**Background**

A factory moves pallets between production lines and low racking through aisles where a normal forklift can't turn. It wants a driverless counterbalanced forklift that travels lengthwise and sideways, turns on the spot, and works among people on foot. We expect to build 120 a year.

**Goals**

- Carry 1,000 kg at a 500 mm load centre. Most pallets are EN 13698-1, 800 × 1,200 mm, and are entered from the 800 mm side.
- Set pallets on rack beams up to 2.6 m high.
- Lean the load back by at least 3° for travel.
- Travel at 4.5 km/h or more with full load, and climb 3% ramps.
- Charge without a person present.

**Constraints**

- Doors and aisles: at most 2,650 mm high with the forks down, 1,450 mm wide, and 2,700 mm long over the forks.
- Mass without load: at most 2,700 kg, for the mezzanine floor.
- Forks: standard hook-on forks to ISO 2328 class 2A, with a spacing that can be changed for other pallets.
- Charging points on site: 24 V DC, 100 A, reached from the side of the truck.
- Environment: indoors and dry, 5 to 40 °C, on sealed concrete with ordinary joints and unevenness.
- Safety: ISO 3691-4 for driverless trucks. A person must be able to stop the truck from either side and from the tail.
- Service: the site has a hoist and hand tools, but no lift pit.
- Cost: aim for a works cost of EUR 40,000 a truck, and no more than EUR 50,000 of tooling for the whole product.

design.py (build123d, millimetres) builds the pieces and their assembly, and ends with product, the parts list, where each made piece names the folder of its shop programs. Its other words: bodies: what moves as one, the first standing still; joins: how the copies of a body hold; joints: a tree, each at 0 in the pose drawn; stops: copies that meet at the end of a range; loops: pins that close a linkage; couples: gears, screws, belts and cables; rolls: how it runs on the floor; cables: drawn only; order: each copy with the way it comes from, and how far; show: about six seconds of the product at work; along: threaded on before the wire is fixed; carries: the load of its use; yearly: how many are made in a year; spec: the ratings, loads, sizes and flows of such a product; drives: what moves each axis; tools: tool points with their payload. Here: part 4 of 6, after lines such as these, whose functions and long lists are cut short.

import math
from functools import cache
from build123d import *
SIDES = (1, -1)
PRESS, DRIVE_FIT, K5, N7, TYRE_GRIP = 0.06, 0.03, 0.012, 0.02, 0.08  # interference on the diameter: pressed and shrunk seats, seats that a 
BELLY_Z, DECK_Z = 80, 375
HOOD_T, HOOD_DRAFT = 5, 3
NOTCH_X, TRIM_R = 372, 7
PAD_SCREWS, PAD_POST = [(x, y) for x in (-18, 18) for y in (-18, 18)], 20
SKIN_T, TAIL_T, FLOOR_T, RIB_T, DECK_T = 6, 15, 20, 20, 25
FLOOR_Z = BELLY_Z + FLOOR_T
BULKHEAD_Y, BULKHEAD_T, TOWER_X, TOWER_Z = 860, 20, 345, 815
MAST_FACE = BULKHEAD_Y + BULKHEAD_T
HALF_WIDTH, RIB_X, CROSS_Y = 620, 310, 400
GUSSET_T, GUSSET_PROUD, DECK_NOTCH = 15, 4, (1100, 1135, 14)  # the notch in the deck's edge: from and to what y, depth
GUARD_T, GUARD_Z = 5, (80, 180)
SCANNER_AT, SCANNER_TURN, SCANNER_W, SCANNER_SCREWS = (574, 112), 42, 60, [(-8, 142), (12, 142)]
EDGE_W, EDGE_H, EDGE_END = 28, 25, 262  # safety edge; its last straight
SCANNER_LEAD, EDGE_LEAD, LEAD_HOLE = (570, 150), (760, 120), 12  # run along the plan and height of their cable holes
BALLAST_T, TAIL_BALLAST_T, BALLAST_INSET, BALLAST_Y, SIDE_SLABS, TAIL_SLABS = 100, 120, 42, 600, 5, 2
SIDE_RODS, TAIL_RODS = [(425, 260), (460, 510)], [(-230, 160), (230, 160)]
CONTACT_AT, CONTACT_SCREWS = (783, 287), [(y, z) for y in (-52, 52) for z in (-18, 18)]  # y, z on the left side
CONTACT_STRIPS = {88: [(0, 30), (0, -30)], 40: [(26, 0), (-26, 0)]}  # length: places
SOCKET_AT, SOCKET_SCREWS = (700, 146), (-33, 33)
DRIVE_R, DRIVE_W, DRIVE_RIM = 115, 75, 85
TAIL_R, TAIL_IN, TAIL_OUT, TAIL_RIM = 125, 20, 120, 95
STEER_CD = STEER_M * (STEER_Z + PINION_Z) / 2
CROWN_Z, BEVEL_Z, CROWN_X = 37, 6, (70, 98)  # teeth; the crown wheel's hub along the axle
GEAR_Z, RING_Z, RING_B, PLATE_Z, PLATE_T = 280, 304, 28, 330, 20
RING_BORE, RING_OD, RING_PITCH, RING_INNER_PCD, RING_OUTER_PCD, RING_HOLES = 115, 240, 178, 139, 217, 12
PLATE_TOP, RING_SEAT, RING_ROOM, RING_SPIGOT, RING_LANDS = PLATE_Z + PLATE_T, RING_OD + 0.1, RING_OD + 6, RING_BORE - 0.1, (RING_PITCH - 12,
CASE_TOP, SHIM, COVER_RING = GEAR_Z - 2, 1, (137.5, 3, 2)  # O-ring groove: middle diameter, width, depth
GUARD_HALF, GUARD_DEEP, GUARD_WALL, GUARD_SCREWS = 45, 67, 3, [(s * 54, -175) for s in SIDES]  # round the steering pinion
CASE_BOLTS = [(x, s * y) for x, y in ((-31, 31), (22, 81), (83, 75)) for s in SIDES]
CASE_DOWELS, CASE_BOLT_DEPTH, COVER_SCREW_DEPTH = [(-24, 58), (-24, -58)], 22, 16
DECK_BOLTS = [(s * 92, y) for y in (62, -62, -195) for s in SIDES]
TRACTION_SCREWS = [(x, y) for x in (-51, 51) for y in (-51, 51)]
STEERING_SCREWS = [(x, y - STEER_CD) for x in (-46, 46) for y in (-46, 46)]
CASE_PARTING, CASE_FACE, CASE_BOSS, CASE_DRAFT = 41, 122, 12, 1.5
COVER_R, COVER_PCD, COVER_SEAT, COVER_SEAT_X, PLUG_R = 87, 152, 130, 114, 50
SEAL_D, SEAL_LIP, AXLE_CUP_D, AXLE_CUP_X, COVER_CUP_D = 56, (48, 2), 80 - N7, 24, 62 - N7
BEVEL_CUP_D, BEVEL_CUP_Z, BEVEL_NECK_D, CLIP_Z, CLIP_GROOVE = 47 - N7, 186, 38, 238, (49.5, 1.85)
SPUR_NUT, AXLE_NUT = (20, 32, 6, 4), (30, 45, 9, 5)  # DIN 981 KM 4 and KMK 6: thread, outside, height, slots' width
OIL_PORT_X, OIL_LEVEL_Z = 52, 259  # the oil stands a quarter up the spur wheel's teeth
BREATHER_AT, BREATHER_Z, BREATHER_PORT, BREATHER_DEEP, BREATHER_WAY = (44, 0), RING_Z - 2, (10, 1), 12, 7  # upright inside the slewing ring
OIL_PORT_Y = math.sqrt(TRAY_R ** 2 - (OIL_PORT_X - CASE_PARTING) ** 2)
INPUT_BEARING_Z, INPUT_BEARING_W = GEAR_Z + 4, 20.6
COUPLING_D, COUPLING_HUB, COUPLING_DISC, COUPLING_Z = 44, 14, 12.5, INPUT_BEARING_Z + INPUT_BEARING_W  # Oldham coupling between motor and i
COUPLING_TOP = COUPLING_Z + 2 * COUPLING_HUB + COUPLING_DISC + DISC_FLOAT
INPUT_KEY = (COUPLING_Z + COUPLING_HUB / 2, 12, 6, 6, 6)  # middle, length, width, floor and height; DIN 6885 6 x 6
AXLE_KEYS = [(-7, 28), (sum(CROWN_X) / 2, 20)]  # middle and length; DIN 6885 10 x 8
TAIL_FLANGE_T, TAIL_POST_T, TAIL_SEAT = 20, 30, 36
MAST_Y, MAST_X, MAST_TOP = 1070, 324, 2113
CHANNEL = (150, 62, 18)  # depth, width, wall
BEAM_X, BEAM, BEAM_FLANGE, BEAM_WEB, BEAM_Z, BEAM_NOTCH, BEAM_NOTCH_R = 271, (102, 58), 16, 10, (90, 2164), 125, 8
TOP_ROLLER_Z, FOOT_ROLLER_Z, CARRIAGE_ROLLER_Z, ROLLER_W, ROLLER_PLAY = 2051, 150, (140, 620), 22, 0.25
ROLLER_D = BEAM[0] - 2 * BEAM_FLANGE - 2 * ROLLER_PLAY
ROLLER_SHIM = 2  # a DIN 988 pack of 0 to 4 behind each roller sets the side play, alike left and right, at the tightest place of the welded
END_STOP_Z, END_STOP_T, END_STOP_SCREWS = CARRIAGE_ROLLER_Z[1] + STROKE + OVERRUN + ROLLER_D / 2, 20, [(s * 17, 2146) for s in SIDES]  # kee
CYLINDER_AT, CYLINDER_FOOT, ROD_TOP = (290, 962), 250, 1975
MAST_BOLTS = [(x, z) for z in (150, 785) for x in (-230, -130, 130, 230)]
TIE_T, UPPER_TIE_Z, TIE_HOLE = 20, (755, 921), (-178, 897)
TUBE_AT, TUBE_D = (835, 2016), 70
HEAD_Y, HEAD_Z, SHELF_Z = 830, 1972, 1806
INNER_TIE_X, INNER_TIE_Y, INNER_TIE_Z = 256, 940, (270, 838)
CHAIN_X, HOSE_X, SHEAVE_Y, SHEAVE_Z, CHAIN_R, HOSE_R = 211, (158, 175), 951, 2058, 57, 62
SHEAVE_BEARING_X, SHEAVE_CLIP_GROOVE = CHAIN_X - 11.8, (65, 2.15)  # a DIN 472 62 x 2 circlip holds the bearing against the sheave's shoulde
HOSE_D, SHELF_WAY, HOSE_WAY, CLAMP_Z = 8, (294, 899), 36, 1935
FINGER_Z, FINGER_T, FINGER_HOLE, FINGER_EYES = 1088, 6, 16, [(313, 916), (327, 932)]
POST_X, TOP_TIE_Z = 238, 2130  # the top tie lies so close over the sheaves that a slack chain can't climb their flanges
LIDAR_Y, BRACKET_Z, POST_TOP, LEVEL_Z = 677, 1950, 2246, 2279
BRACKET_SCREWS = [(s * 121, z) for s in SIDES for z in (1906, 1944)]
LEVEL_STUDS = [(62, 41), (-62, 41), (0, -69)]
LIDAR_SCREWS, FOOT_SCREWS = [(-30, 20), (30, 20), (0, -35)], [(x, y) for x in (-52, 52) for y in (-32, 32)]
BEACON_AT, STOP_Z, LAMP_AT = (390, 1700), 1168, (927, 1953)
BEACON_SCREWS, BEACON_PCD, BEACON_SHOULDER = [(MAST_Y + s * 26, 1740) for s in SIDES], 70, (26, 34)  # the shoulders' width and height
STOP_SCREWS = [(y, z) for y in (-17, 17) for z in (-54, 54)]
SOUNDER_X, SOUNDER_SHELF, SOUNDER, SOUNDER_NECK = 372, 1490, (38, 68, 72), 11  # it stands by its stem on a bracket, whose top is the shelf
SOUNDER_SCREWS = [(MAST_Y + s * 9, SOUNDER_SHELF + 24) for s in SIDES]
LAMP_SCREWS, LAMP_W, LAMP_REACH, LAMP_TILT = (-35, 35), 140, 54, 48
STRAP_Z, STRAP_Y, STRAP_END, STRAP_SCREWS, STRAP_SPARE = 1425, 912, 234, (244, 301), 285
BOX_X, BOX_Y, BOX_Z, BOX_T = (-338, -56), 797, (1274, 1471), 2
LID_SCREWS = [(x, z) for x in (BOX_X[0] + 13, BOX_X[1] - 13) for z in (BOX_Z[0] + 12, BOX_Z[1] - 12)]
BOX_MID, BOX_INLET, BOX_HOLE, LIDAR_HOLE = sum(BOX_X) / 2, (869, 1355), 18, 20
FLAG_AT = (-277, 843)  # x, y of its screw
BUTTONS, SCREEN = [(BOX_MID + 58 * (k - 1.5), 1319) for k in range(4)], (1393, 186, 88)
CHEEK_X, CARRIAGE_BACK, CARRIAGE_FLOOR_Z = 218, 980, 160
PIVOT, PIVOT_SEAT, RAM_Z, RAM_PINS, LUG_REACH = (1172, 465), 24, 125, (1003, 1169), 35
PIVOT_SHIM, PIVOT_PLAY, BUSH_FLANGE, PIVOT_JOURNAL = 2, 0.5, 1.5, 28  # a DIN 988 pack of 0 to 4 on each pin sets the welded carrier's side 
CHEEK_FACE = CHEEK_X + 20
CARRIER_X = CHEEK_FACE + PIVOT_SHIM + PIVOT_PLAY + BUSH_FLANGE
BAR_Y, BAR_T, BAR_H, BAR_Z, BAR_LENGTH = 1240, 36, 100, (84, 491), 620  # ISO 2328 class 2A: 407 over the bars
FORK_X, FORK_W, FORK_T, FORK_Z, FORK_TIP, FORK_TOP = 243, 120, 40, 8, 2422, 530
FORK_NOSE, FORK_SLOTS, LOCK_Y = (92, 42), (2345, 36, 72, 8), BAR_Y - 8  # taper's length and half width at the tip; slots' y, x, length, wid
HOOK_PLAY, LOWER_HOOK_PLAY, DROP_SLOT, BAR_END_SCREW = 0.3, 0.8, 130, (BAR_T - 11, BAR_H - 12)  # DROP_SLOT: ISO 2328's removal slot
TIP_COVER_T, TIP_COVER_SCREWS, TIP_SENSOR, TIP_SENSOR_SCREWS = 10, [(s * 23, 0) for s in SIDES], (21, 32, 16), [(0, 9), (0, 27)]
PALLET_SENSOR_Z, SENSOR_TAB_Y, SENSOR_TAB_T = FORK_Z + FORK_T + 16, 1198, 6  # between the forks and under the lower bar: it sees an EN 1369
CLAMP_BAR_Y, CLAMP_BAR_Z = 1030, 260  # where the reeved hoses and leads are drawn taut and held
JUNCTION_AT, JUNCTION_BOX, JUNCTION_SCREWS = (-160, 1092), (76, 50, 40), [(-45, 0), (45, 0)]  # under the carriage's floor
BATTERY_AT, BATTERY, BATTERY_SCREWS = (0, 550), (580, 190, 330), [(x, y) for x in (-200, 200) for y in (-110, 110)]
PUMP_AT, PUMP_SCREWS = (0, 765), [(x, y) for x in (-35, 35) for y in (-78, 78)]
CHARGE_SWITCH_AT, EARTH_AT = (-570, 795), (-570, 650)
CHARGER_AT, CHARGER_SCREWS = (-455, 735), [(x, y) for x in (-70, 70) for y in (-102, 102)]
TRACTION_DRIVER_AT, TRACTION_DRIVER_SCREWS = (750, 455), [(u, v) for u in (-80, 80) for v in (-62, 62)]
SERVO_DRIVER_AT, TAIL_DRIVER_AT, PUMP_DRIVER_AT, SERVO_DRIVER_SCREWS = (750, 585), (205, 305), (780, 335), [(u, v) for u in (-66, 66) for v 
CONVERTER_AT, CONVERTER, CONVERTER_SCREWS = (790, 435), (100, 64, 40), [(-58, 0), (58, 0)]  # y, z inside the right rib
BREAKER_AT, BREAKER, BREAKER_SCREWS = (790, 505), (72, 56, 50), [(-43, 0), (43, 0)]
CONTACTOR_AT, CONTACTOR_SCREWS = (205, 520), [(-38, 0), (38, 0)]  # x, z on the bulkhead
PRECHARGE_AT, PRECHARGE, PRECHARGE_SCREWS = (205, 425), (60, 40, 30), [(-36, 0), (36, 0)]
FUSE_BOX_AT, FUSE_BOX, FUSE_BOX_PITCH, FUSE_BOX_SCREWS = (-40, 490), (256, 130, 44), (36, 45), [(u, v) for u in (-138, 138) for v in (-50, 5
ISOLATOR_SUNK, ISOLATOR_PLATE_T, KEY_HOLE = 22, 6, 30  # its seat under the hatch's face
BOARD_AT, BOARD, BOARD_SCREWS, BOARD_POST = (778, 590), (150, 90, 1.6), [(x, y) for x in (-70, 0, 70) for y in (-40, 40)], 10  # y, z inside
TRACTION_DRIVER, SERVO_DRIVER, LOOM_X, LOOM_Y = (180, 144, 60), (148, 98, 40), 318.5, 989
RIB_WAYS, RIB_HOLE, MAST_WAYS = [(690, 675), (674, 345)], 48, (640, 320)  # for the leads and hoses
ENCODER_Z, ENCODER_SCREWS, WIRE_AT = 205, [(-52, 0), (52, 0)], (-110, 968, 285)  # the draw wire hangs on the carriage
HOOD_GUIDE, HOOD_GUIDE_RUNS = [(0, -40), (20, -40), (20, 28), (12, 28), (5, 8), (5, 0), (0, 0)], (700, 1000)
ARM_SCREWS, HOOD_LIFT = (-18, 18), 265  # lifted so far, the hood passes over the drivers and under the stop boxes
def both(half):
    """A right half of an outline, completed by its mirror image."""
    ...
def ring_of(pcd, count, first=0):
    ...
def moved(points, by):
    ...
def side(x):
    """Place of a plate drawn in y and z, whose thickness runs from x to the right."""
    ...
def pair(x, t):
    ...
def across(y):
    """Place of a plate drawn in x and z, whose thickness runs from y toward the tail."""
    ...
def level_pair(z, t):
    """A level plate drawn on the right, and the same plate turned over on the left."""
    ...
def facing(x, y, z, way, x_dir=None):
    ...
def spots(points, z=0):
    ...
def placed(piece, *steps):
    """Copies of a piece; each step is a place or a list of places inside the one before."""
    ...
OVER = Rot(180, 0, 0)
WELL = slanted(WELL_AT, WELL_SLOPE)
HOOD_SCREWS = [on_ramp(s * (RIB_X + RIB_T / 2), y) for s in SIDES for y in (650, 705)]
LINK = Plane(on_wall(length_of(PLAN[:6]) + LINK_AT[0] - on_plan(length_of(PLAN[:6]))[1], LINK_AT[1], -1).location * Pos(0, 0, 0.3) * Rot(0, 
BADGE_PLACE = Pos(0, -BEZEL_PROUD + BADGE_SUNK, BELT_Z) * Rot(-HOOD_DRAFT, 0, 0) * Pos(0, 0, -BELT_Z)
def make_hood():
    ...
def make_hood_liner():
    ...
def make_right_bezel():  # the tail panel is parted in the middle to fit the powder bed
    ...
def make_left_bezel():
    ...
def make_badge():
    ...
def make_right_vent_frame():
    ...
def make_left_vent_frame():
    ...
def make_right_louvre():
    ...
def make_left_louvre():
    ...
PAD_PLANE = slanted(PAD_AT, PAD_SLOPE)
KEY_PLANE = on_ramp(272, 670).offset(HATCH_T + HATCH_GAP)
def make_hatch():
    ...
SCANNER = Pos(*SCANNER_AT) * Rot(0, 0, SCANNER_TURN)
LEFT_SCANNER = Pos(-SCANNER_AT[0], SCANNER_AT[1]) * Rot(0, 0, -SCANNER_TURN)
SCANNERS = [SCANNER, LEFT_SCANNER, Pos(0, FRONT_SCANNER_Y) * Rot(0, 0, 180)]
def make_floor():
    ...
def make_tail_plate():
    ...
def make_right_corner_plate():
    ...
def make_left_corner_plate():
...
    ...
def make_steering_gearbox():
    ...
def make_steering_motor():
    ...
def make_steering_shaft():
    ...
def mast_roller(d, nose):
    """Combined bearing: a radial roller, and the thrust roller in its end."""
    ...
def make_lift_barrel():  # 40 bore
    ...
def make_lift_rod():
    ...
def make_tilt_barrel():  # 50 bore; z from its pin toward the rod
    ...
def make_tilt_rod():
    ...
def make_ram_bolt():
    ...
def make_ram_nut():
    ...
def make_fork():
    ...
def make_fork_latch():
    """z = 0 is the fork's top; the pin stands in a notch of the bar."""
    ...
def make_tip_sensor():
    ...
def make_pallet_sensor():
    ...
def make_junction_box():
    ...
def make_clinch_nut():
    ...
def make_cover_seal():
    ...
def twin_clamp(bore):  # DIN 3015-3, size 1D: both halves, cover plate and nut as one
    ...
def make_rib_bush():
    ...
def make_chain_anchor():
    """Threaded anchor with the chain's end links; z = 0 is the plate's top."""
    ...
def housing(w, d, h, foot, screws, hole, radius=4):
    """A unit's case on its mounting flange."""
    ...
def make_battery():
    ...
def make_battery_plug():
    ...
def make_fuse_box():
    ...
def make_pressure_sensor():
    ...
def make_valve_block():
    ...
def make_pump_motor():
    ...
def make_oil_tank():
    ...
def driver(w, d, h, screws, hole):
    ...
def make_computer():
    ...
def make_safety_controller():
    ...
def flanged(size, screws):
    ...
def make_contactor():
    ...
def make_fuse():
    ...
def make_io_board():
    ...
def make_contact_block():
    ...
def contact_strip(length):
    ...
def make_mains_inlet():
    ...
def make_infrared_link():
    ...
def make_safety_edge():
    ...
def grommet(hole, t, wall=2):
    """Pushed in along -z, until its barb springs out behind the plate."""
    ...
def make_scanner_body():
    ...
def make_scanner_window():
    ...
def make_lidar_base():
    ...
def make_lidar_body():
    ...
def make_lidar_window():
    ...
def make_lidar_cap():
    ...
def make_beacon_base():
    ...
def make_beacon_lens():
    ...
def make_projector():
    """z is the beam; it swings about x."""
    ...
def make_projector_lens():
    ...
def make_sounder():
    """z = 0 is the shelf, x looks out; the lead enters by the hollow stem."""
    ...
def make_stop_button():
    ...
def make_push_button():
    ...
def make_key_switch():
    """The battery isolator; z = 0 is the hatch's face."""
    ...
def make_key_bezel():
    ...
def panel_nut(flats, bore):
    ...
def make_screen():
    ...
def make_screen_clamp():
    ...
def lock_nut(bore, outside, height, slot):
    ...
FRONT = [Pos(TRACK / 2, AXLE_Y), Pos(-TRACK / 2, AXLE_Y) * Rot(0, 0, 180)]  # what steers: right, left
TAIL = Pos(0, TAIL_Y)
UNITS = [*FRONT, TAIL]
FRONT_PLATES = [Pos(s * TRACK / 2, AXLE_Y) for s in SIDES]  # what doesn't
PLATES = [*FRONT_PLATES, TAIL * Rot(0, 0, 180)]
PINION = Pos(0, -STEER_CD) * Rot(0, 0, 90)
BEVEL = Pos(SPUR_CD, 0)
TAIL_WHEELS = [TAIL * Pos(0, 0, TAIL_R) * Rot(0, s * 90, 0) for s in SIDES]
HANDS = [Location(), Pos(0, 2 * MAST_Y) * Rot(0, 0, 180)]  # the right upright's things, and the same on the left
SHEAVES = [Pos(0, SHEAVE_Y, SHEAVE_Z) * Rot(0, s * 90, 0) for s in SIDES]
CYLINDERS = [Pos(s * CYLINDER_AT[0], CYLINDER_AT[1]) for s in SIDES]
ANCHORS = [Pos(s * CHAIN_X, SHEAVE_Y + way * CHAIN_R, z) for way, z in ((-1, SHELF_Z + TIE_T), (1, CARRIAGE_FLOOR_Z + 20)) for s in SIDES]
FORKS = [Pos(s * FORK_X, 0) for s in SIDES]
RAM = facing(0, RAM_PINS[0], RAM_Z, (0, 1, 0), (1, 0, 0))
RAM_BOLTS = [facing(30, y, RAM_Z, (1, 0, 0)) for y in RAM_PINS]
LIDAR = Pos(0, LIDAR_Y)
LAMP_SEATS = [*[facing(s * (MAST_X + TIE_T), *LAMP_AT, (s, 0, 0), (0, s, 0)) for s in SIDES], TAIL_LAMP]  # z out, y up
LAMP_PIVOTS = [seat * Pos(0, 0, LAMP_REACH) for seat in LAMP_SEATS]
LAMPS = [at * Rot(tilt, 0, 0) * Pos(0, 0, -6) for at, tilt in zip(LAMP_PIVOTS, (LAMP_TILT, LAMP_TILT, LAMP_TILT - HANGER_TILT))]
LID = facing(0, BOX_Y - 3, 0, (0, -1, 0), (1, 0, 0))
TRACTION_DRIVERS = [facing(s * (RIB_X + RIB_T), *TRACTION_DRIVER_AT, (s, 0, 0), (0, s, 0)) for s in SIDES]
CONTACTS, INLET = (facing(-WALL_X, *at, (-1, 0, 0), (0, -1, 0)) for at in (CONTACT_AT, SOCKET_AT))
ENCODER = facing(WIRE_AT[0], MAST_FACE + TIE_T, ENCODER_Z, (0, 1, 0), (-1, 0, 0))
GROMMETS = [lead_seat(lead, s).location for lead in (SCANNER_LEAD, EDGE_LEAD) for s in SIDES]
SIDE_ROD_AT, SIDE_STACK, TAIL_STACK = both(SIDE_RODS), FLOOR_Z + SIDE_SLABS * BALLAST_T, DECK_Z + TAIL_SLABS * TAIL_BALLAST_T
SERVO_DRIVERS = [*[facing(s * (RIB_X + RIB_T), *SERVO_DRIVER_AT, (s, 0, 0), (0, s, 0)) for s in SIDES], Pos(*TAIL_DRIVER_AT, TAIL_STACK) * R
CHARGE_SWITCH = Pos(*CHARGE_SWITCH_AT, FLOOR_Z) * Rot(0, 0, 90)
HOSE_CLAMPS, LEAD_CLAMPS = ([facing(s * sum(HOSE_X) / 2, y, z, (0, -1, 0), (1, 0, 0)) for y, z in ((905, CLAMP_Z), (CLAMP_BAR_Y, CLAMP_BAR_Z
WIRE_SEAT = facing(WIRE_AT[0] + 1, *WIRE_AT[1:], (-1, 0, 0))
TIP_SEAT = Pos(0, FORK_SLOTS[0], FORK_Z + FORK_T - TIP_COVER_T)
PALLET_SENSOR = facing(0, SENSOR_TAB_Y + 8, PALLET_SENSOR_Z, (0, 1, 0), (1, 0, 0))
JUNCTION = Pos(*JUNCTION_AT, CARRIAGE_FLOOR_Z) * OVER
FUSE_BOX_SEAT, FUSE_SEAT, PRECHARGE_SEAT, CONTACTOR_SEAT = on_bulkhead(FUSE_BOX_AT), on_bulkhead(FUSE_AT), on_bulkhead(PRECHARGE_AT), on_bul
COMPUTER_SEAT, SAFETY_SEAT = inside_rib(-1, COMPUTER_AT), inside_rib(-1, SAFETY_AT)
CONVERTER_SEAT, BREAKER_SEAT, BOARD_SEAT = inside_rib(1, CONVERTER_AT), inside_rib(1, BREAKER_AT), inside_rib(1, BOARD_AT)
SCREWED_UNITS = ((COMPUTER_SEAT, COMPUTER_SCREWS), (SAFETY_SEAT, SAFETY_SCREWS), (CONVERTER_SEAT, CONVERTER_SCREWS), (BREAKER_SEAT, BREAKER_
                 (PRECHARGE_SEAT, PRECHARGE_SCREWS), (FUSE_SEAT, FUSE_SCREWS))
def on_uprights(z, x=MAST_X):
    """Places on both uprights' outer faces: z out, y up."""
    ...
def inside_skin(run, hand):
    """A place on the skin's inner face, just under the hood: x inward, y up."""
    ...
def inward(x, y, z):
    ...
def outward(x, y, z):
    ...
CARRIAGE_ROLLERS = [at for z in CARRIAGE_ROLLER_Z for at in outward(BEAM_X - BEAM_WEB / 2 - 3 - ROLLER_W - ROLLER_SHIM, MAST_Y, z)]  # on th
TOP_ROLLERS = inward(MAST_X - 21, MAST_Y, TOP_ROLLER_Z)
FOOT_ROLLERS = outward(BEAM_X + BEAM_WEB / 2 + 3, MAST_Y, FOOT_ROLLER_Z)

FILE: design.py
END_STOP_X = BEAM_X - BEAM_WEB / 2 - END_STOP_T
BAR_ENDS = outward(BAR_LENGTH / 2, BAR_BACK + BAR_END_SCREW[0], BAR_Z[1] - BAR_H + BAR_END_SCREW[1])
STOPS = [*on_uprights(STOP_Z, MAST_X + STOP_BOX_DEEP), WELL.location]

if __name__ == "__main__":
    assembly = Compound(children=[
        Pos(0, 0, BELLY_Z) * make_floor(),  # Floor-1
        make_tail_plate(),  # Tail plate-1
        make_right_corner_plate(),  # Right corner plate-1
        make_left_corner_plate(),  # Left corner plate-1
        make_right_side_plate(),  # Right side plate-1
        make_left_side_plate(),  # Left side plate-1
        across(MAST_FACE) * make_bulkhead(),  # Bulkhead-1
        Pos(0, MAST_FACE + TIE_T / 2, BELLY_Z) * make_mast_ledge(),  # Mast ledge-1
        *placed(make_rib(), pair(RIB_X, RIB_T)),  # Rib
        across(CROSS_Y + 15) * make_cross_wall(),  # Cross wall-1
        Pos(0, 0, PLATE_TOP) * make_tail_deck(),  # Tail deck-1
        *placed(make_wheel_deck(), level_pair(PLATE_TOP, DECK_T)),  # Wheel deck
        *placed(make_deck_gusset(), pair(HALF_WIDTH + GUSSET_PROUD - GUSSET_T, GUSSET_T)),  # Deck gusset
        *placed(make_deck_brace(), pair(TOWER_X - 15, 15)),  # Deck brace
        *placed(make_scanner_guard(), [at for z in GUARD_Z for at in level_pair(z, GUARD_T)]),  # Scanner guard
        *placed(make_scanner_ear(), [SCANNER, LEFT_SCANNER], pair(SCANNER_W / 2, 5)),  # Scanner ear
        *placed(make_hood_guide(), [inside_skin(run, s) for run in HOOD_GUIDE_RUNS for s in SIDES]),  # Hood guide
        KEY_PLANE.location * Pos(0, 0, -ISOLATOR_SUNK) * make_isolator_plate(),  # Isolator plate-1
        *placed(make_side_ballast(), [at for k in range(SIDE_SLABS) for at in level_pair(FLOOR_Z + k * BALLAST_T, BALLAST_T)]),  # Side ballast
        *placed(make_tail_ballast(), [Pos(0, 0, DECK_Z + k * TAIL_BALLAST_T) for k in range(TAIL_SLABS)]),  # Tail ballast
        *placed(round_bar(20, -545, 0), spots(SIDE_ROD_AT, BELLY_Z + 546)),  # Long ballast rod
        *placed(round_bar(20, -290, 0), spots(TAIL_RODS, PLATE_TOP + 291)),  # Short ballast rod
        *placed(washer(21, 37, 3), spots(SIDE_ROD_AT, SIDE_STACK) + spots(TAIL_RODS, TAIL_STACK)),  # Ballast washer
        *placed(nut(20), spots(SIDE_ROD_AT, SIDE_STACK + 3) + spots(TAIL_RODS, TAIL_STACK + 3)),  # Ballast nut

        *placed(make_unit_plate(), PLATES, Pos(0, 0, PLATE_Z)),  # Unit plate
        *placed(cap_screw(12, 40), PLATES, spots(DECK_BOLTS, DECK_Z)),  # Deck bolt
        *placed(make_slewing_outer_ring(), UNITS, Pos(0, 0, RING_Z)),  # Slewing outer ring
        *placed(make_slewing_inner_ring(), PLATES, Pos(0, 0, RING_Z)),  # Slewing inner ring
        *placed(cap_screw(8, 35), UNITS, spots(ring_of(RING_OUTER_PCD, RING_HOLES), RING_Z + RING_B - 8.6)),  # Outer ring screw
        *placed(cap_screw(8, 25), PLATES, spots(ring_of(RING_INNER_PCD, RING_HOLES), PLATE_TOP - 9)),  # Inner ring screw
        *placed(make_steering_gear(), UNITS),  # Steering gear
        *placed(cap_screw(10, 30), UNITS, spots(CASE_BOLTS, GEAR_Z + 11)),  # Case bolt
        *placed(round_bar(8, 0, 24), UNITS, spots(CASE_DOWELS, GEAR_Z - 13)),  # Case dowel
        *placed(make_steering_gearbox(), PLATES, Pos(0, -STEER_CD, PLATE_TOP)),  # Steering gearbox
        *placed(make_steering_motor(), PLATES, Pos(0, -STEER_CD, PLATE_TOP)),  # Steering motor
        *placed(make_steering_shaft(), PLATES, PINION * Pos(0, 0, PLATE_TOP)),  # Steering shaft
        *placed(make_steering_pinion(), PLATES, PINION),  # Steering pinion
        *placed(washer(8.4, 30, 3), PLATES, PINION * Pos(0, 0, GEAR_Z - 2)),  # Pinion washer
        *placed(cap_screw(8, 20), PLATES, PINION * Pos(0, 0, GEAR_Z - 2) * OVER),  # Pinion screw
        *placed(make_pinion_guard(), PLATES),  # Pinion guard
        *placed(cap_screw(5, 12), PLATES, spots(GUARD_SCREWS, PLATE_Z - GUARD_WALL), OVER),  # Pinion guard screw
        *placed(cap_screw(8, 25), PLATES, spots(STEERING_SCREWS, PLATE_TOP + 12)),  # Gearbox screw
        *placed(make_traction_stator(), FRONT_PLATES, Pos(0, 0, PLATE_TOP)),  # Traction stator
        *placed(make_traction_rotor(), FRONT, Pos(0, 0, PLATE_TOP) * Rot(0, 0, 90)),  # Traction rotor
        *placed(make_traction_brake(), FRONT_PLATES, Pos(0, 0, PLATE_TOP)),  # Traction brake
        *placed(make_traction_encoder(), FRONT_PLATES, Pos(0, 0, PLATE_TOP)),  # Traction encoder
        *placed(cap_screw(8, 25), FRONT_PLATES, spots(TRACTION_SCREWS, PLATE_TOP + 12)),  # Motor screw
        *placed(make_input_pinion(), FRONT),  # Input pinion
        *placed(ball_ring(*BEARINGS["3205"], True), FRONT, Pos(0, 0, INPUT_BEARING_Z)),  # Input bearing inner
        *placed(ball_ring(*BEARINGS["3205"], False), FRONT, Pos(0, 0, INPUT_BEARING_Z)),  # Input bearing outer
        *placed(axle_key(*INPUT_KEY), FRONT),  # Input key
        *placed(make_coupling_hub(), FRONT, [Pos(0, 0, COUPLING_Z), Pos(0, 0, COUPLING_TOP) * Rot(0, 0, 90) * OVER]),  # Coupling hub
        *placed(make_coupling_disc(), FRONT, Pos(0, 0, COUPLING_Z + COUPLING_HUB)),  # Coupling disc
        *placed(make_gear_case(), FRONT),  # Gear case
        *placed(make_case_lid(), FRONT, Pos(0, 0, CASE_TOP)),  # Case lid
        *placed(make_spur_wheel(), FRONT, BEVEL),  # Spur wheel
        *placed(washer(20.1, 36, 1), FRONT, BEVEL * Pos(0, 0, SPUR_TOP)),  # Spur washer
        *placed(lock_nut(*SPUR_NUT), FRONT, BEVEL * Pos(0, 0, SPUR_TOP + 1)),  # Spur nut
        *placed(make_bevel_pinion(), FRONT, BEVEL),  # Bevel pinion
        *placed(make_bevel_spacer(), FRONT, BEVEL),  # Bevel spacer
        *placed(taper_ring(*BEARINGS["32005"], True), FRONT, BEVEL, [Pos(0, 0, BEVEL_CUP_Z), Pos(0, 0, CLIP_Z) * OVER]),  # Bevel cone
        *placed(taper_ring(*BEARINGS["32005"], False), FRONT, BEVEL, [Pos(0, 0, BEVEL_CUP_Z), Pos(0, 0, CLIP_Z) * OVER]),  # Bevel cup
        *placed(washer(37, 46.9, SHIM), FRONT, BEVEL, [Pos(0, 0, BEVEL_CUP_Z - SHIM), Pos(0, 0, CLIP_Z)]),  # Bevel shim
        *placed(circlip(CLIP_GROOVE[0], 4.5, 1.75), FRONT, BEVEL * Pos(0, 0, CLIP_Z + SHIM + 0.03)),  # Bevel circlip
        *placed(make_crown_wheel(), FRONT, AXLE),  # Crown wheel
        *placed(make_drive_axle(), FRONT, AXLE),  # Drive axle
        *placed(axle_key(*AXLE_KEYS[0]), FRONT, AXLE),  # Hub key
        *placed(axle_key(*AXLE_KEYS[1]), FRONT, AXLE),  # Crown key
        *placed(taper_ring(*BEARINGS["33208"], True), FRONT, AXLE * Pos(0, 0, AXLE_CUP_X)),  # Axle cone
        *placed(taper_ring(*BEARINGS["33208"], False), FRONT, AXLE * Pos(0, 0, AXLE_CUP_X)),  # Axle cup
        *placed(taper_ring(*BEARINGS["33206"], True), FRONT, AXLE * Pos(0, 0, CASE_FACE + 1) * OVER),  # Cover cone
        *placed(taper_ring(*BEARINGS["33206"], False), FRONT, AXLE * Pos(0, 0, CASE_FACE + 1) * OVER),  # Cover cup
        *placed(washer(63, 79.9, SHIM), FRONT, AXLE * Pos(0, 0, AXLE_CUP_X - SHIM)),  # Axle shim
        *placed(washer(50, 61.9, SHIM), FRONT, AXLE * Pos(0, 0, CASE_FACE + 1)),  # Cover shim
        *placed(make_cover_seal(), FRONT, AXLE * Pos(0, 0, CASE_FACE - COVER_RING[2] / 2)),  # Cover seal
        *placed(washer(40, SEAL_D, 8), FRONT, AXLE * Pos(0, 0, CASE_BOSS + SEAL_LIP[1])),  # Axle seal
        *placed(make_gear_cover(), FRONT, AXLE),  # Gear cover
        *placed(button_screw(6, 20), FRONT, AXLE, spots(COVER_SCREWS, 130)),  # Cover screw

        *placed(round_bar(12, -10, 0) - hexagon(6, -5, 1), FRONT, [AXLE * Pos(PLUG_R, 0, 136), facing(OIL_PORT_X, OIL_PORT_Y - 1, OIL_LEVEL_Z, (0, 1, 0))]),  # Oil plug
        *placed(make_breather(), FRONT, Pos(*BREATHER_AT, BREATHER_Z)),  # Breather
        *placed(make_drive_hub(), FRONT, AXLE),  # Drive hub
        *placed(tyre(DRIVE_RIM, DRIVE_R, -DRIVE_W / 2, DRIVE_W / 2), FRONT, AXLE),  # Drive tyre
        *placed(make_hub_cap(), FRONT, AXLE * Pos(0, 0, -37)),  # Hub cap
        *placed(cap_screw(12, 30), FRONT, AXLE * Pos(0, 0, -37) * OVER),  # Hub screw
        TAIL * Pos(0, 0, GEAR_Z - TAIL_FLANGE_T) * make_tail_flange(),  # Tail flange-1
        TAIL * side(-TAIL_POST_T / 2) * make_tail_post(),  # Tail post-1
        TAIL_WHEELS[0] * make_tail_axle(),  # Tail axle-1
        TAIL_WHEELS[1] * make_tail_collar(),  # Tail collar-1
        *placed(make_tail_spacer(), TAIL_WHEELS),  # Tail spacer
        *placed(ball_ring(*BEARINGS["6207"], True), TAIL_WHEELS, [Pos(0, 0, 23), Pos(0, 0, 88)]),  # Tail bearing inner
        *placed(ball_ring(*BEARINGS["6207"], False), TAIL_WHEELS, [Pos(0, 0, 23), Pos(0, 0, 88)]),  # Tail bearing outer
        *placed(make_tail_hub(), TAIL_WHEELS),  # Tail hub
        *placed(tyre(TAIL_RIM, TAIL_R, TAIL_IN, TAIL_OUT), TAIL_WHEELS),  # Tail tyre
        *placed(washer(31, 46, 3), TAIL_WHEELS, Pos(0, 0, 105)),  # Axle washer
        *placed(lock_nut(*AXLE_NUT), TAIL_WHEELS, Pos(0, 0, 108)),  # Axle nut

        *placed(make_outer_upright(), HANDS, Pos(MAST_X, MAST_Y) * Rot(0, 0, 90)),  # Outer upright
        across(MAST_FACE + TIE_T) * make_upper_tie(),  # Upper tie-1
        across(MAST_FACE + TIE_T) * make_foot_tie(),  # Foot tie-1
        *placed(make_scanner_arm(), pair(SCANNER_W / 2, 5)),  # Scanner arm
        *placed(cap_screw(16, 40), [facing(x, BULKHEAD_Y, z, (0, -1, 0)) for x, z in MAST_BOLTS]),  # Mast bolt
        *placed(make_mast_gusset(), pair(MAST_X, TIE_T)),  # Mast gusset
        *placed(make_foot_cheek(), pair(MAST_X, TIE_T)),  # Foot cheek
        *placed(make_cylinder_seat(), level_pair(CYLINDER_FOOT - TIE_T, TIE_T)),  # Cylinder seat
        *placed(make_cylinder_collar(), level_pair(SHELF_Z + 8, 6)),  # Cylinder collar
        *placed(make_head_cheek(), pair(MAST_X, TIE_T)),  # Head cheek
        facing(0, *TUBE_AT, (1, 0, 0)) * make_head_tube(),  # Head tube-1
        *placed(make_tube_cap(), outward(MAST_X + TIE_T + 8, *TUBE_AT)),  # Tube cap
        across(HEAD_Y + TIE_T) * make_head_plate(),  # Head plate-1
        *placed(make_anchor_shelf(), level_pair(SHELF_Z, TIE_T)),  # Anchor shelf
        across(915) * make_head_web(),  # Head web-1
        *placed(twin_clamp(HOSE_D), HOSE_CLAMPS),  # Hose clamp
        *placed(twin_clamp(HOSE_D), LEAD_CLAMPS),  # Lead clamp
        *placed(cap_screw(6, 40), [at for ends in zip(HOSE_CLAMPS, LEAD_CLAMPS) for at in ends], Pos(0, 0, -10) * OVER),  # Clamp screw
        *placed(grommet(HOSE_WAY, TIE_T), spots(both([SHELF_WAY]), SHELF_Z + TIE_T) + spots(both([(sum(HOSE_X) / 2, SHEAVE_Y + HOSE_R)]), CARRIAGE_FLOOR_Z + 20)),  # Hose grommet
        *placed(grommet(LEAD_HOLE, TIE_T), outward(MAST_X + TIE_T, LAMP_AT[0], LAMP_AT[1] - 28)),  # Cheek grommet
        *placed(make_hose_finger(), level_pair(FINGER_Z, FINGER_T)),  # Hose finger
        *placed(make_clamp_tab(), pair(MAST_X, 15)),  # Clamp tab
        Pos(0, 0, 1495) * make_side_arm(),  # Side arm-1
        *placed(make_strap(), level_pair(STRAP_Z, 36)),  # Strap
        *placed(make_cable_clip(), level_pair(1350, 4)),  # Cable clip
        *placed(make_hose_lug(), [side(s * CHAIN_X) for s in SIDES]),  # Hose lug
        *placed(make_top_roller_pin(), TOP_ROLLERS, Pos(0, 0, -21)),  # Top roller pin
        *placed(make_pin_bolt(), TOP_ROLLERS, Pos(0, 0, -21)),  # Pin bolt
        *placed(make_roller_pin(), CARRIAGE_ROLLERS, Pos(0, 0, -PIN_SHANK)),  # Roller pin
        *placed(washer(30.1, 42, ROLLER_SHIM), TOP_ROLLERS + CARRIAGE_ROLLERS + FOOT_ROLLERS),  # Roller shim
        *placed(mast_roller(ROLLER_D, 3 - ROLLER_PLAY), TOP_ROLLERS + CARRIAGE_ROLLERS, Pos(0, 0, ROLLER_SHIM)),  # Mast roller
        *placed(make_roller_stub(), FOOT_ROLLERS, Pos(0, 0, -13)),  # Roller stub
        *placed(mast_roller(CHANNEL[0] - 2 * CHANNEL[2] - 2 * ROLLER_PLAY, 3 - ROLLER_PLAY), FOOT_ROLLERS, Pos(0, 0, ROLLER_SHIM)),  # Foot roller
        *placed(make_lift_barrel(), CYLINDERS, Pos(0, 0, CYLINDER_FOOT)),  # Lift barrel
        *placed(make_lift_rod(), CYLINDERS, Pos(0, 0, CYLINDER_FOOT)),  # Lift rod
        *placed(nut(20), CYLINDERS, Pos(0, 0, CYLINDER_FOOT - TIE_T) * OVER),  # Barrel nut
        *placed(cap_screw(12, 40), CYLINDERS, Pos(0, 0, ROD_TOP + 20)),  # Rod bolt
        *placed(make_inner_upright(), HANDS, Pos(BEAM_X, MAST_Y)),  # Inner upright
        *placed(make_inner_flange(), HANDS, spots([(BEAM_X, MAST_Y + s * (BEAM[0] - BEAM_FLANGE) / 2) for s in SIDES])),  # Inner flange
        *placed(make_inner_tie(), [Pos(0, 0, z) for z in INNER_TIE_Z]),  # Inner tie
        *placed(make_end_stop(), Pos(0, MAST_Y), pair(END_STOP_X, END_STOP_T)),  # End stop
        *placed(cap_screw(10, 30), HANDS, [facing(END_STOP_X, MAST_Y + y, z, (-1, 0, 0)) for y, z in END_STOP_SCREWS]),  # End stop screw
        Pos(0, 0, TOP_TIE_Z) * make_top_tie(),  # Top tie-1
        *placed(make_hose_keeper(), level_pair(TOP_TIE_Z, 12)),  # Hose keeper
        *placed(make_sheave_post(), pair(POST_X, 20)),  # Sheave post
        *placed(make_rod_lug(), level_pair(ROD_TOP, 20)),  # Rod lug
        *placed(make_sheave_pin(), SHEAVES),  # Sheave pin
        *placed(washer(13.5, 44, 4), SHEAVES, Pos(0, 0, POST_X + 20)),  # Sheave keeper
        *placed(cap_screw(12, 20), SHEAVES, Pos(0, 0, POST_X + 24)),  # Sheave screw
        *placed(ball_ring(*BEARINGS["3206"], True), SHEAVES, Pos(0, 0, SHEAVE_BEARING_X)),  # Sheave bearing inner
        *placed(ball_ring(*BEARINGS["3206"], False), SHEAVES, Pos(0, 0, SHEAVE_BEARING_X)),  # Sheave bearing outer
        *placed(circlip(SHEAVE_CLIP_GROOVE[0], 5.5, 2), SHEAVES, Pos(0, 0, SHEAVE_BEARING_X - 0.03) * OVER),  # Sheave circlip
        *placed(make_chain_sheave(), SHEAVES),  # Chain sheave
        *placed(make_hose_pulley(), SHEAVES),  # Hose pulley
        *placed(make_pulley_guard(), [facing(s * 149, SHEAVE_Y, SHEAVE_Z, (-s, 0, 0), (0, -s, 0)) for s in SIDES]),  # Pulley guard
        *placed(cap_screw(10, 20), SHEAVES, Pos(0, 0, 145) * OVER),  # Guard screw
        *placed(make_chain_anchor(), ANCHORS),  # Chain anchor
        *placed(nut(16), ANCHORS, [Location(), Pos(0, 0, -20) * OVER]),  # Anchor nut

        *placed(make_carriage_cheek(), pair(CHEEK_X, 20)),  # Carriage cheek
        Pos(0, 0, CARRIAGE_FLOOR_Z) * make_carriage_floor(),  # Carriage floor-1
        across(1130) * make_carriage_tie(),  # Carriage tie-1
        across(CLAMP_BAR_Y + 10) * make_clamp_bar(),  # Clamp bar-1
        JUNCTION * make_junction_box(),  # Junction box-1
        *placed(cap_screw(4, 10), JUNCTION, spots(JUNCTION_SCREWS, 4)),  # Junction screw
        side(WIRE_AT[0] + 1) * make_wire_arm(),  # Wire arm-1
        WIRE_SEAT * washer(6.4, 14, 2),  # Wire eye-1
        WIRE_SEAT * Pos(0, 0, 2) * cap_screw(6, 12),  # Wire screw-1
        *placed(make_ram_lug(), [Pos(0, RAM_PINS[0], CARRIAGE_FLOOR_Z) * OVER, Pos(0, BAR_BACK, RAM_Z) * Rot(90, 0, 0)], pair(15, 15)),  # Ram lug
        *placed(make_carrier_cheek(), pair(CARRIER_X, 20)),  # Carrier cheek
        facing(0, BAR_BACK, BAR_Z[1] - BAR_H, (1, 0, 0), (0, 1, 0)) * make_fork_bar(),  # Fork bar-1
        facing(0, BAR_BACK, BAR_Z[0] + BAR_H, (-1, 0, 0), (0, 1, 0)) * make_lower_fork_bar(),  # Lower fork bar-1
        *placed(washer(8.4, 30, 3), BAR_ENDS),  # Fork keeper
        *placed(cap_screw(8, 20), BAR_ENDS, Pos(0, 0, 3)),  # Fork keeper screw
        across(SENSOR_TAB_Y) * make_sensor_tab(),  # Sensor tab-1
        PALLET_SENSOR * make_pallet_sensor(),  # Pallet sensor-1
        *placed(panel_nut(24, 18), PALLET_SENSOR * Pos(0, 0, -8), [Location(), Pos(0, 0, -SENSOR_TAB_T) * OVER]),  # Sensor nut
        *placed(turned([(12.55, 0), (17.5, 0), (17.5, BUSH_FLANGE), (14 + PRESS / 2, BUSH_FLANGE), (14 + PRESS / 2, 21), (12.55, 21)]), outward(CARRIER_X - BUSH_FLANGE, *PIVOT)),  # Pivot bush
        *placed(washer(25.1, 35, PIVOT_SHIM), outward(CHEEK_FACE, *PIVOT)),  # Pivot shim
        *placed(make_pivot_pin(), outward(0, *PIVOT)),  # Pivot pin
        *placed(washer(8.4, 30, 3), inward(CHEEK_X, *PIVOT)),  # Pivot keeper
        *placed(cap_screw(8, 20), inward(CHEEK_X - 3, *PIVOT)),  # Pivot screw
        RAM * make_tilt_barrel(),  # Tilt barrel-1
        RAM * make_tilt_rod(),  # Tilt rod-1
        *placed(make_ram_bolt(), RAM_BOLTS),  # Ram bolt
        *placed(make_ram_nut(), RAM_BOLTS, Pos(0, 0, -60) * OVER),  # Ram nut
        *placed(make_fork(), FORKS),  # Fork
        *placed(make_fork_latch(), FORKS, Pos(0, LOCK_Y, FORK_TOP)),  # Fork latch
        *placed(make_tip_cover(), FORKS, TIP_SEAT),  # Tip cover
        *placed(cap_screw(5, 30), FORKS, spots(moved(TIP_COVER_SCREWS, (0, FORK_SLOTS[0])), FORK_Z + 5), OVER),  # Tip cover screw
        *placed(make_tip_sensor(), FORKS, TIP_SEAT),  # Tip sensor
        *placed(cap_screw(3, 20), FORKS, TIP_SEAT, spots(TIP_SENSOR_SCREWS, -TIP_SENSOR[2]), OVER),  # Tip sensor screw

        across(HEAD_Y) * make_bracket_back(),  # Bracket back-1
        Pos(0, 0, BRACKET_Z) * make_bracket_top(),  # Bracket top-1
        *placed(make_bracket_side(), pair(86, 6)),  # Bracket side
        side(0) * make_lamp_hanger(),  # Lamp hanger-1
        *placed(cap_screw(8, 20), [facing(x, HEAD_Y - 6, z, (0, -1, 0)) for x, z in BRACKET_SCREWS]),  # Bracket screw
        LIDAR * Pos(0, 0, BRACKET_Z + 6) * make_post_foot(),  # Post foot-1
        LIDAR * Pos(0, 0, BRACKET_Z + 12) * make_lidar_post(),  # Lidar post-1
        LIDAR * Pos(0, 0, POST_TOP) * make_post_top(),  # Post top-1
        *placed(cap_screw(6, 12), LIDAR, spots(FOOT_SCREWS, BRACKET_Z + 12)),  # Post screw
        LIDAR * Pos(0, 0, BRACKET_Z) * OVER * grommet(LIDAR_HOLE, 12),  # Post grommet-1
        LIDAR * Pos(0, 0, POST_TOP + 5) * grommet(LIDAR_HOLE, 5),  # Top grommet-1
        *placed(round_bar(6, -55, 0), LIDAR, spots(LEVEL_STUDS, POST_TOP + 47)),  # Levelling stud
        *placed(nut(6), LIDAR, [Pos(0, 0, z) for z in (LEVEL_Z - 5.2, LEVEL_Z + 5, POST_TOP - 5.2)], spots(LEVEL_STUDS)),  # Levelling nut
        LIDAR * Pos(0, 0, LEVEL_Z) * make_levelling_plate(),  # Levelling plate-1
        LIDAR * Pos(0, 0, LEVEL_Z + 5) * make_lidar_base(),  # Lidar base-1
        LIDAR * Pos(0, 0, LEVEL_Z + 5) * make_lidar_body(),  # Lidar body-1
        LIDAR * Pos(0, 0, LEVEL_Z + 5) * make_lidar_window(),  # Lidar window-1
        LIDAR * Pos(0, 0, LEVEL_Z + 5) * make_lidar_cap(),  # Lidar cap-1
        *placed(button_screw(5, 12), LIDAR, spots(LIDAR_SCREWS, LEVEL_Z), OVER),  # Lidar screw
        *placed(make_lamp_yoke(), LAMP_SEATS, Rot(90, 0, 0)),  # Lamp yoke
        *placed(button_screw(6, 10), LAMP_SEATS, spots([(u, 0) for u in LAMP_SCREWS], 3)),  # Yoke screw
        *placed(make_projector(), LAMPS),  # Projector
        *placed(make_projector_lens(), LAMPS),  # Projector lens
        *placed(cap_screw(6, 12), LAMP_PIVOTS, outward(LAMP_W / 2 + 3.2, 0, 0)),  # Projector screw
        *placed(make_beacon_bracket(), HANDS, across(MAST_Y)),  # Beacon bracket
        *placed(button_screw(6, 12), HANDS, side(MAST_X + 4), spots(BEACON_SCREWS)),  # Beacon bracket screw
        *placed(make_beacon_base(), HANDS, Pos(BEACON_AT[0], MAST_Y, BEACON_AT[1])),  # Beacon base
        *placed(make_beacon_lens(), HANDS, Pos(BEACON_AT[0], MAST_Y, BEACON_AT[1])),  # Beacon lens
        *placed(button_screw(5, 16), HANDS, spots(moved(BEACON_FEET, (BEACON_AT[0], MAST_Y)), BEACON_AT[1] - 4), OVER),  # Beacon screw
        *placed(make_sounder(), HANDS, Pos(SOUNDER_X, MAST_Y, SOUNDER_SHELF)),  # Sounder
        *placed(nut(12), HANDS, Pos(SOUNDER_X, MAST_Y, SOUNDER_SHELF - 3) * OVER),  # Sounder nut
        *placed(make_sounder_bracket(), HANDS, across(MAST_Y)),  # Sounder bracket
        *placed(button_screw(4, 10), HANDS, side(MAST_X + 3), spots(SOUNDER_SCREWS)),  # Sounder screw
        *placed(make_stop_box(), on_uprights(STOP_Z)),  # Stop box
        *placed(button_screw(4, 10), on_uprights(STOP_Z), spots(STOP_SCREWS, 3)),  # Stop box screw
        *placed(make_stop_button(), STOPS),  # Stop button
        *placed(panel_nut(27, 22), [at * Pos(0, 0, -t) * OVER for at, t in zip(STOPS, (3, 3, HOOD_T))]),  # Stop nut
        side(0) * make_box_shell(),  # Box shell-1
        side(BOX_X[1] - BOX_T) * make_box_end(),  # Box end-1
        side(BOX_X[0]) * make_box_inlet_end(),  # Box inlet end-1
        facing(BOX_X[0], *BOX_INLET, (-1, 0, 0)) * grommet(BOX_HOLE, BOX_T),  # Box grommet-1
        side(FLAG_AT[0]) * make_box_flag(),  # Box flag-1
        *placed(button_screw(5, 8), [facing(-x, STRAP_Y - BOX_T, STRAP_Z + 18, (0, -1, 0)) for x in STRAP_SCREWS]),  # Box screw
        across(BOX_Y) * make_box_lid(),  # Box lid-1
        *placed(make_clinch_nut(), [*[LID * at for at in spots(LID_SCREWS, -3 - BOX_T)], Pos(*FLAG_AT, BOX_Z[1] - BOX_T)], OVER),  # Lid nut
        *placed(button_screw(4, 8), [*[LID * at for at in spots(LID_SCREWS)], Pos(*FLAG_AT, BOX_Z[1] + 3)]),  # Lid screw
        LID * Pos(BOX_MID, SCREEN[0]) * make_screen(),  # Screen-1
        LID * Pos(BOX_MID, SCREEN[0]) * make_screen_clamp(),  # Screen clamp-1
        LID * Pos(*BUTTONS[0]) * make_push_button(),  # Red button-1
        LID * Pos(*BUTTONS[1]) * make_push_button(),  # White button-1
        LID * Pos(*BUTTONS[2]) * make_push_button(),  # Green button-1
        LID * Pos(*BUTTONS[3]) * make_push_button(),  # Blue button-1
        *placed(panel_nut(27, 22), [*[LID * at * OVER for at in spots(BUTTONS, -3)], KEY_PLANE.location * Pos(0, 0, ISOLATOR_PLATE_T - ISOLATOR_SUNK), LINK.location * Pos(0, 0, -HOOD_T - 0.05) * OVER]),  # Panel nut
        ENCODER * housing(80, 80, 72, (120, 60), ENCODER_SCREWS, 5.5, 10),  # Height encoder-1
        *placed(cap_screw(5, 12), ENCODER, spots(ENCODER_SCREWS, 4)),  # Encoder screw

        Pos(*BATTERY_AT, FLOOR_Z) * make_battery(),  # Battery-1
        Pos(*BATTERY_AT, FLOOR_Z) * make_battery_plug(),  # Battery plug-1
        *placed(cap_screw(8, 20), Pos(*BATTERY_AT), spots(BATTERY_SCREWS, FLOOR_Z + 5)),  # Battery screw
        Pos(*PUMP_AT, FLOOR_Z) * make_valve_block(),  # Valve block-1
        Pos(*PUMP_AT, FLOOR_Z) * make_pump_motor(),  # Pump motor-1
        Pos(*PUMP_AT, FLOOR_Z) * make_oil_tank(),  # Oil tank-1
        *placed(cap_screw(8, 20), Pos(*PUMP_AT), spots(PUMP_SCREWS, FLOOR_Z + 8)),  # Pump screw
        Pos(*PUMP_AT, FLOOR_Z + 160) * make_pressure_sensor(),  # Pressure sensor-1
        FUSE_BOX_SEAT * make_fuse_box(),  # Fuse box-1
        *placed(cap_screw(6, 16), FUSE_BOX_SEAT, spots(FUSE_BOX_SCREWS, 4)),  # Fuse box screw
        Pos(*CHARGER_AT, FLOOR_Z) * housing(170, 180, 110, (170, 220), CHARGER_SCREWS, 6.6),  # Charger-1
        *placed(cap_screw(6, 16), Pos(*CHARGER_AT), spots(CHARGER_SCREWS, FLOOR_Z + 4)),  # Charger screw
        CHARGE_SWITCH * make_contactor(),  # Charge contactor-1
        *placed(cap_screw(4, 10), CHARGE_SWITCH, spots(CONTACTOR_SCREWS, 4)),  # Contactor screw
        Pos(*EARTH_AT, FLOOR_Z) * washer(6.4, 14, 2),  # Earth lug-1
        Pos(*EARTH_AT, FLOOR_Z + 2) * cap_screw(6, 12),  # Earth screw-1
        *placed(make_rib_bush(), [at for way in RIB_WAYS for at in outward(RIB_X + RIB_T, *way)]),  # Rib bush
        COMPUTER_SEAT * make_computer(),  # Navigation computer-1
        SAFETY_SEAT * make_safety_controller(),  # Safety controller-1
        CONVERTER_SEAT * flanged(CONVERTER, CONVERTER_SCREWS),  # Converter-1
        BREAKER_SEAT * flanged(BREAKER, BREAKER_SCREWS),  # Logic breaker-1
        CONTACTOR_SEAT * make_contactor(),  # Main contactor-1
        PRECHARGE_SEAT * flanged(PRECHARGE, PRECHARGE_SCREWS),  # Precharge unit-1
        FUSE_SEAT * make_fuse(),  # Main fuse-1
        *placed(cap_screw(4, 10), [seat * at for seat, points in SCREWED_UNITS for at in spots(points, 4)]),  # Unit screw
        *placed(standoff(5.5, 3, BOARD_POST, 6), BOARD_SEAT, spots(BOARD_SCREWS)),  # Board post
        BOARD_SEAT * Pos(0, 0, BOARD_POST) * make_io_board(),  # Output board-1
        *placed(cap_screw(3, 6), BOARD_SEAT, spots(BOARD_SCREWS, BOARD_POST + BOARD[2])),  # Board screw

        *placed(driver(*TRACTION_DRIVER, TRACTION_DRIVER_SCREWS, 6.6), TRACTION_DRIVERS),  # Traction driver
        *placed(cap_screw(6, 16), TRACTION_DRIVERS, spots(TRACTION_DRIVER_SCREWS, 4)),  # Traction driver screw
        *placed(driver(*SERVO_DRIVER, SERVO_DRIVER_SCREWS, 5.5), SERVO_DRIVERS[:3]),  # Steering driver
        SERVO_DRIVERS[3] * driver(*SERVO_DRIVER, SERVO_DRIVER_SCREWS, 5.5),  # Pump driver-1
        *placed(cap_screw(5, 12), SERVO_DRIVERS, spots(SERVO_DRIVER_SCREWS, 4)),  # Driver screw
        CONTACTS * make_contact_block(),  # Contact block-1
        *placed(contact_strip(88), CONTACTS, spots(CONTACT_STRIPS[88])),  # Power contact
        *placed(contact_strip(40), CONTACTS, spots(CONTACT_STRIPS[40])),  # Pilot contact
        *placed(cap_screw(5, 12), CONTACTS, spots(CONTACT_SCREWS, 6)),  # Contact screw
        INLET * make_mains_inlet(),  # Mains inlet-1
        *placed(button_screw(4, 10), INLET, spots([(u, 0) for u in SOCKET_SCREWS], 5)),  # Inlet screw
        *placed(grommet(LEAD_HOLE, SKIN_T), GROMMETS),  # Grommet
        *placed(make_scanner_body(), SCANNERS),  # Scanner body
        *placed(make_scanner_window(), SCANNERS),  # Scanner window
        *placed(button_screw(4, 10), SCANNERS, [at for y, z in SCANNER_SCREWS for at in outward(SCANNER_W / 2 + 5, y, z)]),  # Scanner screw
        *placed(make_safety_edge(), level_pair(BELLY_Z, EDGE_H)),  # Safety edge

        make_hood(),  # Hood-1
        *placed(make_hood_liner(), pair(NOTCH_X, HOOD_T)),  # Hood liner
        make_right_bezel(),  # Right bezel-1
        make_left_bezel(),  # Left bezel-1
        BADGE_PLACE * make_badge(),  # Badge-1
        make_right_vent_frame(),  # Right vent frame-1
        make_left_vent_frame(),  # Left vent frame-1
        make_right_louvre(),  # Right louvre-1
        make_left_louvre(),  # Left louvre-1
        *placed(make_hood_screw(), [seat.location for seat in HOOD_SCREWS]),  # Hood screw
        LINK.location * make_infrared_link(),  # Infrared link-1
        side(0) * make_hatch_arm(),  # Hatch arm-1
        *placed(cap_screw(6, 16), spots([(x, BULKHEAD_Y + BULKHEAD_T / 2) for x in ARM_SCREWS], TOWER_Z + ARM_T)),  # Arm screw
        *placed(standoff(7, 4, PAD_POST, 6), ARM_SEAT.location, spots(PAD_SCREWS)),  # Hatch post
        make_hatch(),  # Hatch-1
        *placed(button_screw(4, 10), PAD_PLANE.location, spots(PAD_SCREWS)),  # Hatch screw
        KEY_PLANE.location * make_key_switch(),  # Key switch-1
        KEY_PLANE.location * make_key_bezel(),  # Key bezel-1
    ])


# ---- The product ----
GREY, RED, BLACK, ZINC = "#454c56 paint", "#e8381c paint", "#1c1e21 paint", "zinc steel"
PLATE, MILD = "structural steel S355", "mild steel S235"
UP, DOWN, FORE, AFT, RIGHT, LEFT = [0, 0, 1], [0, 0, -1], [0, 1, 0], [0, -1, 0], [1, 0, 0], [-1, 0, 0]
OUT, IN = [RIGHT, LEFT], [LEFT, RIGHT]
HAND_NAMES, UNIT_NAMES = ["right", "left"], ["right", "left", "tail"]


def made(material, finish, *names):
    return {name: {"folder": name.lower().replace(" ", "_"), "material": material, "finish": finish} for name in names}


def standard(size, *names):
    return {name: {"bought": size} for name in names}


def bought(name, finish, grams, material="steel", threads=None):
    return {"bought": name, "finish": finish, "material": material, "grams": grams} | ({"threads": threads} if threads else {})


def thread(male, d, pitch, z0, z1, points=((0, 0),)):
    return [{"male": male, "d": d, "pitch": pitch, "from": [x, y, z0], "to": [x, y, z1]} for x, y in points]


def side_threads(d, pitch, x0, x1, points):
    return [{"male": False, "d": d, "pitch": pitch, "from": [s * x0, y, z], "to": [s * x1, y, z]} for s in SIDES for y, z in points]


def share(k, counts):
    """The copies of the k-th set, where a set holds so many of each piece."""
    return [f"{piece}-{k * n + i + 1}" for piece, n in counts.items() for i in range(n)]


def of(k, *pieces):
    return [f"{piece}-{k + 1}" for piece in pieces]


def first(n, *pieces):
    return share(0, dict.fromkeys(pieces, n))


def join(how, copy, *others):
    return [[copy, other, how] for other in others]


def join_each(how, n, piece, *others):
    return [[f"{piece}-{k}", f"{other}-{k}", how] for k in range(1, n + 1) for other in others]


def put(copies, way=None, travel=None):
    return {"put": [copies] if isinstance(copies, str) else copies} | ({"from": [round(v, 4) for v in way], "travel": travel} if way else {})


def by_way(copies, *moves):
    return put(copies) | {"path": [list(move) for move in moves]}


def one_by_one(copies, way, travel):
    return [put(copy, way, travel) for copy in copies]


def from_sides(piece, ways, travel, n=1):
    return [put(share(k, {piece: n}), way, travel) for k, way in enumerate(ways)]


def group(name, *steps):
    return {"group": name, "steps": list(steps)}


def normal(place, sense=1):
    return list(Plane(place).z_dir * sense)


TRACTION_MOTOR = "AC servo motor 24 V 1.5 kW, 4.8 N m at 3,000 rpm, 3,500 rpm at most, 130 frame, short shaft, with 12 N m spring brake and safety encoder (CANopen Safety)"
STEERING_DRIVE = "servo motor 24 V 750 W with absolute multi-turn safety encoder (CANopen Safety) and planetary gearbox 50:1"
BEVEL_SET = f"spiral bevel reducer set {BEVEL_Z}:{CROWN_Z}, case-hardened and lapped"
SLEWING_RING = "bolted crossed roller bearing 115 x 240 x 28, static 135 kN"
LIFT_RAM, TILT_RAM = "hydraulic cylinder 40/30 x 1450 with hose-burst valve, 160 bar", "hydraulic cylinder 50/25 x 42, double-acting, with load-holding valve and stroke sensor, 210 bar"
POWER_UNIT = "hydraulic pump unit 24 V 3 kW, 14 MPa, with relief and check valves, normally closed lift and lowering valves (the lowering valve proportional and pressure-compensated, 11 l/min at most), a closed-centre tilt valve with two coils, filter and 6 l reservoir"
LIDAR_NAME, SCANNER_NAME = "navigation lidar 360 deg, 24 V 6 W, Ethernet", "safety laser scanner 270 deg, 24 V 4 W, with 8 switched field sets"
BEACON_NAME, PROJECTOR_NAME = "LED signal lamp 24 V 3 W", "LED warning projector 24 V 10 W"
CONTACT_NAME, SCREEN_NAME = "charging connector 100 A with two pilot poles", "touch screen 7 inch, 24 V 6 W"
BATTERY_NAME = "lithium iron phosphate battery 24 V 280 Ah, 280 A, 560 A for 30 s, with management system, thermistors, protection and a DIN 43589 320 A socket and plug"
M22 = thread(True, 22, 1, 0, -14)

PIECES = {
    **made(PLATE, GREY, "Floor", "Tail plate", "Right corner plate", "Left corner plate", "Right side plate", "Left side plate", "Bulkhead", "Mast ledge", "Rib", "Cross wall", "Tail deck", "Wheel deck", "Deck gusset",
           "Deck brace", "Scanner guard", "Scanner ear", "Unit plate", "Tail flange", "Tail post", "Outer upright", "Upper tie", "Foot tie", "Mast gusset", "Foot cheek", "Cylinder seat", "Cylinder collar", "Head cheek",
           "Head tube", "Tube cap", "Head plate", "Anchor shelf", "Head web", "Hose finger", "Clamp tab", "Side arm", "Strap", "Cable clip", "Hose lug", "Inner upright", "Inner flange", "Hose keeper", "Inner tie", "Top tie", "Sheave post", "Rod lug",
           "Carriage cheek", "Carriage floor", "Carriage tie", "Ram lug", "Carrier cheek", "Fork bar", "Lower fork bar", "Hub cap", "Scanner arm", "Isolator plate", "Wire arm", "End stop", "Tip cover",
           "Clamp bar", "Sensor tab"),
    **made(MILD, GREY, "Side ballast", "Tail ballast", "Sounder bracket", "Box flag", "Bracket back", "Bracket top", "Bracket side", "Lamp hanger", "Post foot", "Lidar post", "Post top", "Levelling plate", "Beacon bracket", "Hatch arm", "Hood guide"),
    **made(PLATE, BLACK, "Lamp yoke"),
    **made(MILD, BLACK, "Box shell", "Box end", "Box inlet end", "Box lid"),
    **made(MILD, ZINC, "Pulley guard", "Tail collar", "Tail spacer", "Case lid"),
    **made(MILD, "steel", "Bevel spacer"),
    **made("alloy steel 42CrMo4", "blackened steel", "Steering gear", "Drive axle", "Tail axle", "Sheave pin", "Pivot pin", "Top roller pin", "Pin bolt"),
    **made("case-hardening steel 16MnCr5", "steel", "Steering pinion", "Input pinion", "Spur wheel"),
    **made(PLATE, "steel", "Roller pin", "Roller stub"),
    **made("steel C45", "blackened steel", "Chain sheave"),
    **made("cast iron", GREY, "Gear case", "Gear cover", "Drive hub", "Tail hub"),
    **made("acetal (POM)", "black plastic", "Hose pulley"),
